**Kick-off: quick-change parting tool holder**

Owners of our small bench lathes part off with whatever they can clamp under a tool post, and reset its height every time. We want a holder with its blade that hangs in our quick-change post, sold as an accessory. Plan for 3,000 a year.

**Cutting**
- Part mild steel bar up to 30 mm diameter, feeding 0.05 mm a turn, with a slot no wider than 3.5 mm.
- The blade must not slide under 800 N along its length, as when it catches.
- Nothing may stand more than 0.5 mm ahead of the blade on the chuck side.

**Fit**
- The post takes a 60° male dovetail, 22 mm across its sharp corners and 4 mm deep. Its recess is 4.5 mm deep, 45 mm tall and open at the top.
- The post's flat top is 18 to 24 mm above the spindle axis, depending on the lathe.
- At most 25 mm from the post's face towards the chuck, 100 mm overall length and 200 g.

**Use**
- Height set by hand to 0.1 mm, and repeated within 0.05 mm after the holder is taken out and put back.
- Blade reach changed with one hex key, holder in the post.
- Blade sharpened on an ordinary bench grinder; replacements from tool dealers.
- Oil, swarf and unheated garages.

**Cost:** €20 at the works, blade included.

We have CNC and manual lathes and mills, saws, presses, welding and a surface grinder. Regular suppliers cover castings, bar and sheet, heat treatment, plating and blackening, springs, fasteners, plastics and cutting tools.

The designer's answer:

**What the cut asks**

1. **Loads.** A 3 mm slot at 0.05 mm a turn in mild steel, at about 2,700 N/mm², gives 3 × 0.05 × 2,700 ≈ 400 N down on the tip. The brief's 800 N along the blade sizes the clamp. A 30 mm bar needs 15 mm of reach.

2. **Blade: bought, 12 × 3 × 85 mm, cobalt high-speed steel.** A carbide insert needs a special wheel to sharpen it, and carbon tool steel softens at a hot edge. High-speed steel suits the bench grinder. The blade is 3 mm thick at the top and tapers 2° a side to clear its slot. With 20.5 mm standing out, the body still grips it over its full length until 85 − 20.5 − 34 = 30.5 mm has been ground away. Taking the smallest thickness and height, 2.16 × 10.7 mm, bending is 400 × 20.5 / (2.16 × 10.7² / 6) ≈ 200 MPa, which is low for this steel, whose bending strength is about 3,000 MPa.

**Holding a blade with nothing in front of it**

3. **A slit body that pinches the blade's edges.** Set screws pressing on the blade's side would need a threaded wall on the chuck side. Even 4 mm of thread breaks the 0.5 mm limit. A loose clamp plate on top would work, but adds a machined piece that needs its own location. I make jaw, ledge and dovetail one piece, which serves the €20 aim.

4. **Undercut groove.** The blade's top and bottom edges lie at 76° to its taller side, and the groove matches them. The groove is lower at its mouth than the blade is at the back, so the blade cannot fall out forwards, and clamping wedges it on the back wall. That wall leans 2°, so the blade's middle plane stands upright. A slot 0.5 mm wide and 0.3 mm deep in each corner clears the blade's sharp corners. Lip and ledge flare by 0.2 mm over the last 1 mm at both ends, to lead the blade in.

5. **Hinge.** A 7.4 mm bore behind the slit leaves a 2.1 mm wall under the top face, and the jaw bends there. A plain slit would leave 6 mm, which is (6 / 2.1)³ ≈ 23 times as stiff for the same length, and the screws would spend their pull on bending it.

6. **Two M5 × 16 cap screws, 20 mm apart.** They sit 7.5 mm from the hinge's centre and the blade 12.5 mm, so 0.6 of their pull reaches the blade. Moving them forward would help, but only 0.7 mm of wall is left between their clearance holes and the groove. Each has 7 mm of thread under the slit, end chamfer included.

7. **Grip.** At 4 Nm each screw pulls about 4 / (0.2 × 0.005) = 4,000 N, so 8,000 × 0.6 = 4.8 kN goes to the blade, less what closes the jaw. I estimate that 4.4 kN is left at normal play. With friction of 0.12 on both edges and the back wall, the blade slips at 0.12 × 4.4 × (1.02 + 1.04 + 0.50) ≈ 1.4 kN.

8. **Play.** The groove clears a full-height blade by 0.05 ± 0.02 mm. Blades are ordered to h9, up to 0.043 mm low, so the worst gap is 0.113 mm. I estimate 4.0 kN on that blade, which slips at about 1.2 kN. The 3 mm slit keeps almost 2.9 mm open, so the blade always stops the jaw.

9. **Ledge.** Clamp and cut together load it most at the cutting end: 5,200 / 32 + 6 × 400 × 37.5 / 32² ≈ 250 N/mm. The ledge's face slopes 16° from level, so the blade also pushes it forwards with 250 × 0.29 ≈ 72 N/mm. These act 1.33 mm in front of the root and 2.0 mm above its middle, where 2.7 mm of thickness is left: (250 × 1.33 + 72 × 2.0) × 6 / 2.7² + 72 / 2.7 ≈ 420 MPa. The bar chosen below yields at 1.8 times that, but the corner slot is a sharp notch: its peak stress and fatigue must be worked out before release.

10. **Body material: 42CrMo4, bought toughened.** I estimate 420 MPa in the hinge with the lowest blade in the widest groove. Mild steel at about 355 MPa would take a set; this bar yields at about 750 MPa. It needs no heat treatment after machining, which saves cost and avoids distortion. The 200 g limit leaves room for steel.

**Hanging at the same height every time**

11. **Stud and two knurled nuts.** Shims would need a set for every lathe. A nut resting on the post's top gives a continuous setting, and a second nut jams it. At 0.8 mm pitch, 0.1 mm is 45° of turn, or 7.9 mm at a 20 mm rim, which is easy by hand.

12. **Stud on the dovetail's root line.** The 20 mm nut must bridge the 4.5 mm recess. From here its flat underside reaches 9.5 mm, so 5 mm rests on the post. A stud 7 mm further forward would need a nut 34 mm across for the same rest.

13. **Stud length and nut heights.** The tip is 15 mm above the body's underside. With the post's top 24 mm above the axis, nuts 5 and 10 mm high end at 15 + 24 + 15 = 54 mm. The stud ends at 56.5 mm. Two M5 knurled nuts of the tall standard form, 11.5 mm each, would need 62 mm, so the lower nut is kept low. I make both, to have the faces that rest and jam cut square to the thread. Their collars meet, which leaves 8 mm between the rims for fingers.

14. **Stud: bought extra-long M5 × 50 socket set screw, dog point.** Having no head, it lets the nuts on from above. It is driven onto the floor of a blind hole with thread lock, so that the nuts don't turn it out.

**Making 3,000 a year**

- **Body:** milled and drilled from flat bar in batches; the quantity doesn't call for a casting tool. Bore, slit, groove and dovetail run right through, so cutters pass straight out. The groove is sized last, after the slit has let the jaw settle, and no vise may bear on the jaw.
- **Nuts:** free-cutting steel 11SMnPb30, turned, knurled and tapped. The faces that rest or jam must be square to the thread.
- **Finish:** body and nuts are black oxided. The layer is thin enough not to use up the groove's play, but it needs oil.
- **Bought:** blade, two clamp screws and stud.

**Assembly**

1. Clean the bore, slit and threads.
2. Put thread lock on the stud and tighten it on the hole's floor.
3. Start both clamp screws and leave them slack.
4. Slide the blade in from one end, thick edge up and tall side to the back wall.
5. Tighten the screws in turn to 4 Nm.
6. Run on the height nut, collar up, then the lock nut, collar down.
7. Try the holder in a post, oil it and pack it.

**Check against the brief**

| Target | Verdict |
|---|---|
| 30 mm bar | Met for reach: 20.5 mm against 15 mm; cutting to be tested |
| Slot up to 3.5 mm | Met: 3 mm blade |
| 800 N along the blade | To be tested; about 1.2 kN estimated at worst |
| 0.5 mm ahead of the blade | Met: flush at the blade's top; the ledge stands 0.4 mm ahead of its thinner bottom |
| Post's dovetail | Met in nominal size: 22 mm across the sharp corners before they are broken, 4 mm deep, 60°. Fit not shown: the 22 mm has only the general ±0.2 mm and needs limits matched to those of our post's recess |
| Post's top 18 to 24 mm above axis | Met: 5 to 26.5 mm with both nuts fully on the stud |
| 25 mm towards the chuck | Met: 21 mm |
| 100 mm long | Met: 85 mm |
| 200 g | Met: about 150 g |
| Height set to 0.1 mm | To be tested: it takes 45° of turn, but jamming the nuts lifts the holder by the thread's play, so the height must be checked afterwards |
| Repeat within 0.05 mm | To be tested |
| One hex key, in the post | Met: 4 mm key from above, clear of the nuts |
| Bench grinder, dealers' blades | Met for grinding; dealers' blades to be tested for the angles below |
| Oil, swarf, damp | To be tested; the oxide must be kept oiled |
| €20 | Not costed: machining and bought parts are still to be priced; the one-piece body, stock blade and standard clamp screws serve it |

**Weak spots still open**

- With no blade in the groove, I estimate that more than 1.2 Nm a screw bends the jaw for good. The instructions must say so, and the slit needs a stop to limit the jaw's travel, which isn't in the model yet.
- The groove suits only blades with 76° edges and 2° sides, close to full height. The first lot must be checked, and if dealers' stock differs, the groove must change.
- The blade comes square-ended. The user must grind front clearance and a level land on its sloping top before the first cut.
- Only 0.8 mm of wall separates the hinge bore from the stud's thread; its stress as the stud is tightened has to be worked out.
- The peak stress and fatigue at the ledge's corner slot have to be worked out too.
- The cut puts 400 × 37.5 = 15 Nm of tilt on the dovetail. The post's lock must hold it, and this is to be tested.

design.py (build123d, millimetres) builds the pieces and their assembly, and ends with product, the parts list, where each made piece names the folder of its shop programs. Its other words: bodies: what moves as one, the first standing still; joins: how the copies of a body hold; joints: a tree, each at 0 in the pose drawn; after: joints that move first; holds_by: the pair that keeps a setting, or hand, or load; stops: copies that meet at the end of a range; order: each copy with the way it comes from, and how far; show: about six seconds of the product at work; stands: false if it is held, hung or bolted down; mounted: what a wall, door or bench holds; comes_out: pulls right out; part_of: the larger machine; carries: the load of its use; yearly: how many are made in a year; spec: the ratings, loads, sizes and flows of such a product; tolerances: datums, sizes and fits that matter, by piece.

FILE: design.py
"""Quick-change parting tool holder: a slit body that pinches a tapered blade, with a height adjuster."""
from math import cos, pi, radians, tan

from build123d import *


# Blade: a stock high-speed steel parting blade, sold square-ended; the user grinds clearance and rake on its -x end.
# It stands upright, thick edge up, its tall side on the back wall of the groove
BLADE_L, BLADE_H, BLADE_T = 85, 12, 3
BLADE_FIT = "h9"  # of its ground height, 0 to -0.043; the jaw has travel to spare for h11
SIDE_RELIEF = 2  # degrees a side; the groove's back wall leans by as much
EDGE_ANGLE = 76  # top and bottom edges to the tall side; jaw and ledge are undercut to match
BLADE_X, BLADE_Z = 5, 3  # middle of its length, and the groove's lowest corner

# Body: front face at y = 0
BODY_L, BODY_D, BODY_H = 34, 21, 20
EDGE_BREAK, TIP_BREAK = 0.3, 0.5
DOVETAIL_W, DOVETAIL_D, DOVETAIL_ANGLE = 22, 4, 60  # for the recess of the quick-change post; runs the full height
BORE_D, BORE_Y, BORE_Z, BORE_MOUTH = 7.4, 14, 14.2, 8.6  # the wall over this bore is the jaw's hinge
SLIT_W, SLIT_Z = 3, 14  # its width and its upper face
JAW_PLAY, JAW_TOLERANCE = 0.05, 0.02  # over a full 12 x 3 blade while the screws are slack
RELIEF_W, RELIEF_D = 0.5, 0.3  # a slot in each corner of the groove clears the blade's sharp corners
LEAD_IN, LEAD_IN_L = 0.2, 1  # lip and ledge flare at both mouths of the groove

# Threads: M5 x 0.8
THREAD, PITCH, THREAD_MOUTH, THREAD_CHAMFER = 5, 0.8, 5.6, 0.6
SCREW_X, SCREW_Y = 10, 6.5
SCREW_L, CLEARANCE_D = 16, 5.5  # the holes are tapped right through and countersunk from below
HEAD_D, HEAD_H, HEAD_FILLET, SCREW_KEY = 8.5, 5, 0.5, 4  # ISO 4762
SOCKET_MOUTH = 1.2  # times the key
SOCKET_DEPTH = 2.75
STUD_Y, STUD_TOP, STUD_KEY = BODY_D, 56.5, 2.5  # on the dovetail's root line
STUD_L, STUD_TAP_DEPTH, DOG_D, DOG_L = 50, 12, 3.5, 2.5  # its dog point is tightened on the hole's flat floor

# Nuts: two knurled nuts, jammed collar to collar
NUT_D, RIM_H, COLLAR_D, RIM_CHAMFER = 20, 3.5, 10, 0.5
HEIGHT_NUT_H, LOCK_NUT_H = 5, 10
COLLAR_FILLET, COLLAR_CHAMFER = 0.4, 0.2
KNURL_PITCH, KNURL_DEPTH = 0.6, 0.25  # straight knurl, DIN 82 RAA
NUT_Z = 37  # underside of the height nut: flat, to rest on the post

SCREWS = [(-SCREW_X, SCREW_Y), (SCREW_X, SCREW_Y)]
TAP_DRILL = THREAD - PITCH
STUD_DRILL_DEPTH = BODY_H + STUD_L - STUD_TOP
SEAT_H = BLADE_H / cos(radians(SIDE_RELIEF))
GROOVE_H = SEAT_H + JAW_PLAY
SEAT = (BLADE_T - BLADE_H * tan(radians(SIDE_RELIEF)), BLADE_Z)  # y and z of the groove's lower corner


def draw_seat(height, flare=0, depth=2 * BLADE_T, angle=EDGE_ANGLE):
    """The undercut section that blade and groove share, leaning by the side relief, from its lower corner. flare: added above and below."""
    with Locations(Rot(Z=90 - SIDE_RELIEF) * Pos(-flare)):
        Trapezoid(height + 2 * flare, depth, angle, align=Align.MIN)


def make_body():
    with BuildPart() as body:
        with BuildSketch() as plan:
            Rectangle(BODY_L, BODY_D, align=(Align.CENTER, Align.MIN))
            with Locations((0, BODY_D + DOVETAIL_D)):
                Trapezoid(DOVETAIL_W, DOVETAIL_D, DOVETAIL_ANGLE, rotation=180, align=(Align.CENTER, Align.MIN))
            chamfer(plan.vertices().group_by(Axis.Y)[-1], TIP_BREAK)
            chamfer([v for v in plan.vertices() if abs(v.X) > DOVETAIL_W / 2], EDGE_BREAK)
        extrude(amount=BODY_H)
        chamfer(body.edges().filter_by(Plane.XY), EDGE_BREAK)
        # hinge bore
        with Locations(*[Plane((side * BODY_L / 2, BORE_Y, BORE_Z), z_dir=(side, 0, 0)) for side in (-1, 1)]):
            CounterSinkHole(BORE_D / 2, BORE_MOUTH / 2, BODY_L, 90)
        # blade groove, its corner reliefs, and the slit
        with BuildSketch(Plane.YZ):
            with Locations(SEAT):
                draw_seat(GROOVE_H)
                draw_seat(GROOVE_H, RELIEF_D, RELIEF_W, 90)
            with Locations((BORE_Y, SLIT_Z)):
                Rectangle(BORE_Y, SLIT_W, align=Align.MAX)
        extrude(amount=BODY_L / 2, both=True, mode=Mode.SUBTRACT)
        # lead-ins
        for side in (-1, 1):
            for x, flare in ((BODY_L / 2 - LEAD_IN_L, 0), (BODY_L / 2, LEAD_IN)):
                with BuildSketch(Plane.YZ.offset(side * x)), Locations(SEAT):
                    draw_seat(GROOVE_H, flare)
            loft(ruled=True, mode=Mode.SUBTRACT)
        # clamp screws: free in the jaw, threaded under the slit
        with Locations(*[Plane((x, y, 0), z_dir=(0, 0, -1)) for x, y in SCREWS]):
            CounterSinkHole(THREAD / 2, THREAD_MOUTH / 2, BODY_H, 90)
        with Locations(*[(x, y, BODY_H) for x, y in SCREWS]):
            Hole(CLEARANCE_D / 2, BODY_H - SLIT_Z)
        # stud
        with Locations((0, STUD_Y, BODY_H)):
            CounterSinkHole(THREAD / 2, THREAD_MOUTH / 2, STUD_TAP_DEPTH, 90)
            Hole(TAP_DRILL / 2, STUD_DRILL_DEPTH)
    return body.part


def make_blade():
    """Origin: under the middle of the tall side."""
    with BuildPart() as blade:
        with BuildSketch(Plane.YZ):
            draw_seat(SEAT_H)
            with Locations((BLADE_T / 2 - SEAT[0], BLADE_H)):
                Trapezoid(BLADE_T, BLADE_H, 90 - SIDE_RELIEF, rotation=180, align=(Align.CENTER, Align.MIN), mode=Mode.INTERSECT)
        extrude(amount=BLADE_L / 2, both=True)
    return blade.part


def knurled_nut(height):
    """Rim on z = 0, collar up."""
    with BuildPart() as nut:
        Cylinder(NUT_D / 2, RIM_H, align=(Align.CENTER, Align.CENTER, Align.MIN))
        chamfer(nut.edges().filter_by(GeomType.CIRCLE), RIM_CHAMFER)
        Cylinder(COLLAR_D / 2, height, align=(Align.CENTER, Align.CENTER, Align.MIN))
        root, end = nut.edges().filter_by(GeomType.CIRCLE).group_by(SortBy.RADIUS)[0].sort_by(Axis.Z)
        fillet(root, COLLAR_FILLET)
        chamfer(end, COLLAR_CHAMFER)
        with Locations(Plane.XY.offset(height), Plane.YX):
            CounterSinkHole(THREAD / 2, THREAD_MOUTH / 2, height, 90)
        with BuildSketch():
            with PolarLocations(NUT_D / 2, round(pi * NUT_D / KNURL_PITCH)):
                RegularPolygon(KNURL_DEPTH, 4)
        extrude(amount=RIM_H, mode=Mode.SUBTRACT)
    return nut.part


def make_height_nut():
    return knurled_nut(HEIGHT_NUT_H)


def make_lock_nut():
    return knurled_nut(LOCK_NUT_H)


def hex_socket(key):
    """A hexagon socket with a countersunk mouth."""
    with BuildPart() as socket:
        with BuildSketch():
            RegularPolygon(key / 2, 6, major_radius=False)
        extrude(amount=-SOCKET_DEPTH)
        Cone(0, SOCKET_MOUTH * key / 2, SOCKET_MOUTH * key / 2, align=(Align.CENTER, Align.CENTER, Align.MAX))
    return socket.part


def make_clamp_screw():
    with BuildPart() as screw:
        Cylinder(HEAD_D / 2, HEAD_H, align=(Align.CENTER, Align.CENTER, Align.MIN))
        fillet(screw.edges().sort_by(Axis.Z)[-1], HEAD_FILLET)
        Cylinder(THREAD / 2, SCREW_L, align=(Align.CENTER, Align.CENTER, Align.MAX))
        chamfer(screw.edges().sort_by(Axis.Z)[0], THREAD_CHAMFER)
        add(Pos(Z=HEAD_H) * hex_socket(SCREW_KEY), mode=Mode.SUBTRACT)
    return screw.part


def make_height_stud():
    with BuildPart() as stud:
        Cylinder(THREAD / 2, STUD_L - DOG_L, align=(Align.CENTER, Align.CENTER, Align.MAX))
        chamfer(stud.edges().filter_by(GeomType.CIRCLE), THREAD_CHAMFER)
        Cylinder(DOG_D / 2, STUD_L, align=(Align.CENTER, Align.CENTER, Align.MAX))
        add(hex_socket(STUD_KEY), mode=Mode.SUBTRACT)
    return stud.part


if __name__ == "__main__":
    screw = make_clamp_screw()
    assembly = Compound(children=[
        make_body(),  # Body-1
        Location((BLADE_X, *SEAT)) * make_blade(),  # Blade-1
        *[Location((x, y, BODY_H)) * screw for x, y in SCREWS],  # Clamp screw
        Location((0, STUD_Y, STUD_TOP)) * make_height_stud(),  # Height stud-1
        Location((0, STUD_Y, NUT_Z)) * make_height_nut(),  # Height nut-1
        Location((0, STUD_Y, NUT_Z + HEIGHT_NUT_H + LOCK_NUT_H), (180, 0, 0)) * make_lock_nut(),  # Lock nut-1
    ])

TURNS = 360 / PITCH  # degrees to the millimetre
UP = [0, 0, 1]
NUT_DROP, NUT_OFF = (BODY_H - NUT_Z) * TURNS, (STUD_TOP - NUT_Z) * TURNS
LEVER = (BORE_Y - SCREW_Y) / (BORE_Y - BLADE_T / 2)  # from the hinge: screws over blade
SCREW_TIGHT = -JAW_PLAY * LEVER * TURNS  # past seating, where the jaw has closed on the blade
SCREW_OUT = SCREW_L * TURNS  # it leaves its thread at the slit and is lifted through the jaw
BLADE_OUT = (BLADE_L + BODY_L) / 2 + 1
SLACK = {"left screw": 90, "right screw": 90}
TIP = [BLADE_X - BLADE_L / 2, BLADE_T / 2, BLADE_Z + BLADE_H]


def on_groove(height, out):
    """A point so far up the groove's back wall, and so far out from it."""
    return list((Pos(0, *SEAT) * Rot(X=-SIDE_RELIEF) * Pos(0, -out, height)).position)


# The groove is gauged from its back wall and ledge to the jaw's lip
UNDERCUT = BLADE_T / 2 / tan(radians(EDGE_ANGLE))
WALL, LEDGE, LIP = on_groove(BLADE_T, 0), on_groove(UNDERCUT, BLADE_T / 2), on_groove(GROOVE_H - UNDERCUT, BLADE_T / 2)

product = {
    "name": "Quick-change parting tool holder",
    "yearly": 3000,
    "part_of": "bench lathe",
    "stands": False,
    "mounted": ["Body-1"],
    "pieces": {
        "Body": {"folder": "body", "material": "alloy steel 42CrMo4", "finish": "blackened steel"},
        "Blade": {"bought": f"tapered parting blade {BLADE_H} x {BLADE_T} x {BLADE_L}, HSS-Co (M35), hardened 65 HRC and ground, height {BLADE_FIT}",
                  "material": "cobalt high-speed steel", "finish": "ground steel", "grams": 20},
        "Height nut": {"folder": "height_nut", "material": "free-cutting steel 11SMnPb30", "finish": "blackened steel"},
        "Lock nut": {"folder": "lock_nut", "material": "free-cutting steel 11SMnPb30", "finish": "blackened steel"},
        "Clamp screw": {"bought": f"ISO4762 M{THREAD}x{SCREW_L}", "finish": "blackened steel"},
        "Height stud": {"bought": f"extra-long socket set screw M{THREAD} x {STUD_L}, dog point, class 45H",
                        "material": "alloy steel", "finish": "blackened steel", "grams": 6,
                        "threads": [{"male": True, "d": THREAD, "pitch": PITCH, "from": [0, 0, 0], "to": [0, 0, DOG_L - STUD_L]}]},
    },
    "bodies": {"holder": ["Body-1", "Height stud-1"], "blade": ["Blade-1"], "left screw": ["Clamp screw-1"], "right screw": ["Clamp screw-2"],
               "height nut": ["Height nut-1"], "lock nut": ["Lock nut-1"]},
    "joins": [["Height stud-1", "Body-1", "glue"]],  # driven home with high-strength thread lock
    "joints": [
        *[{"name": name, "type": "screw", "on": "holder", "moves": name, "at": [x, y, BODY_H], "axis": UP, "pitch": PITCH,
           "range": [SCREW_TIGHT, SCREW_OUT], "comes_out": True, "holds_by": [f"Clamp screw-{n}", "Body-1"]} for n, (name, (x, y)) in enumerate(zip(SLACK, SCREWS), 1)],
        {"name": "reach", "type": "slide", "on": "holder", "moves": "blade", "at": [0, *SEAT], "axis": [1, 0, 0],
         "range": [-BLADE_OUT - BLADE_X, BLADE_OUT - BLADE_X], "comes_out": True, "after": SLACK, "holds_by": ["Body-1", "Blade-1"]},
        {"name": "height", "type": "screw", "on": "holder", "moves": "height nut", "at": [0, STUD_Y, NUT_Z], "axis": UP, "pitch": PITCH,
         "range": [NUT_DROP, NUT_OFF], "after": {"lock": NUT_OFF}, "comes_out": True, "holds_by": ["Lock nut-1", "Height nut-1"]},
        {"name": "lock", "type": "screw", "on": "holder", "moves": "lock nut", "at": [0, STUD_Y, NUT_Z], "axis": UP, "pitch": PITCH,
         "range": [NUT_DROP, NUT_OFF], "after": {"height": NUT_DROP}, "comes_out": True, "holds_by": ["Lock nut-1", "Height nut-1"]},
    ],
    "stops": [{"joint": "height", "at": NUT_DROP, "between": ["Height nut-1", "Body-1"]}],
    "order": [
        {"put": ["Body-1"]},
        {"put": ["Height stud-1"], "from": UP, "travel": 20},
        {"put": ["Clamp screw-1", "Clamp screw-2"], "from": UP, "travel": 20},
        {"put": ["Blade-1"], "from": [1, 0, 0], "travel": 60},
        {"put": ["Height nut-1"], "from": UP, "travel": 25},
        {"put": ["Lock nut-1"], "from": UP, "travel": 20},
    ],
    "show": [
        {"move": SLACK, "seconds": 0.6},
        {"move": {"reach": 15}, "seconds": 0.8},
        {"move": {"reach": -10}, "seconds": 1},
        {"move": {name: SCREW_TIGHT for name in SLACK}, "seconds": 0.6},
        {"move": {"lock": 3 * TURNS}, "seconds": 0.6},
        {"move": {"height": -10 * TURNS}, "seconds": 1.4},
        {"move": {"lock": -10 * TURNS}, "seconds": 1.4},
    ],
    "tolerances": {"Body": {"general": "ISO 2768-mK", "datums": [WALL, LEDGE], "features": [{"at": LIP, "place": JAW_TOLERANCE}]}},
    "carries": [{"on": ["Blade-1"], "newtons": 400}],  # cutting force
    "spec": {"size": [BLADE_L, None, STUD_TOP], "grams": 150,
             "loads": [{"on": "Blade-1", "newtons": 400, "way": [0, 0, -1], "at": TIP},
                       {"on": "Blade-1", "newtons": 800, "way": [1, 0, 0], "at": TIP}]},  # end thrust that the clamp must hold
}
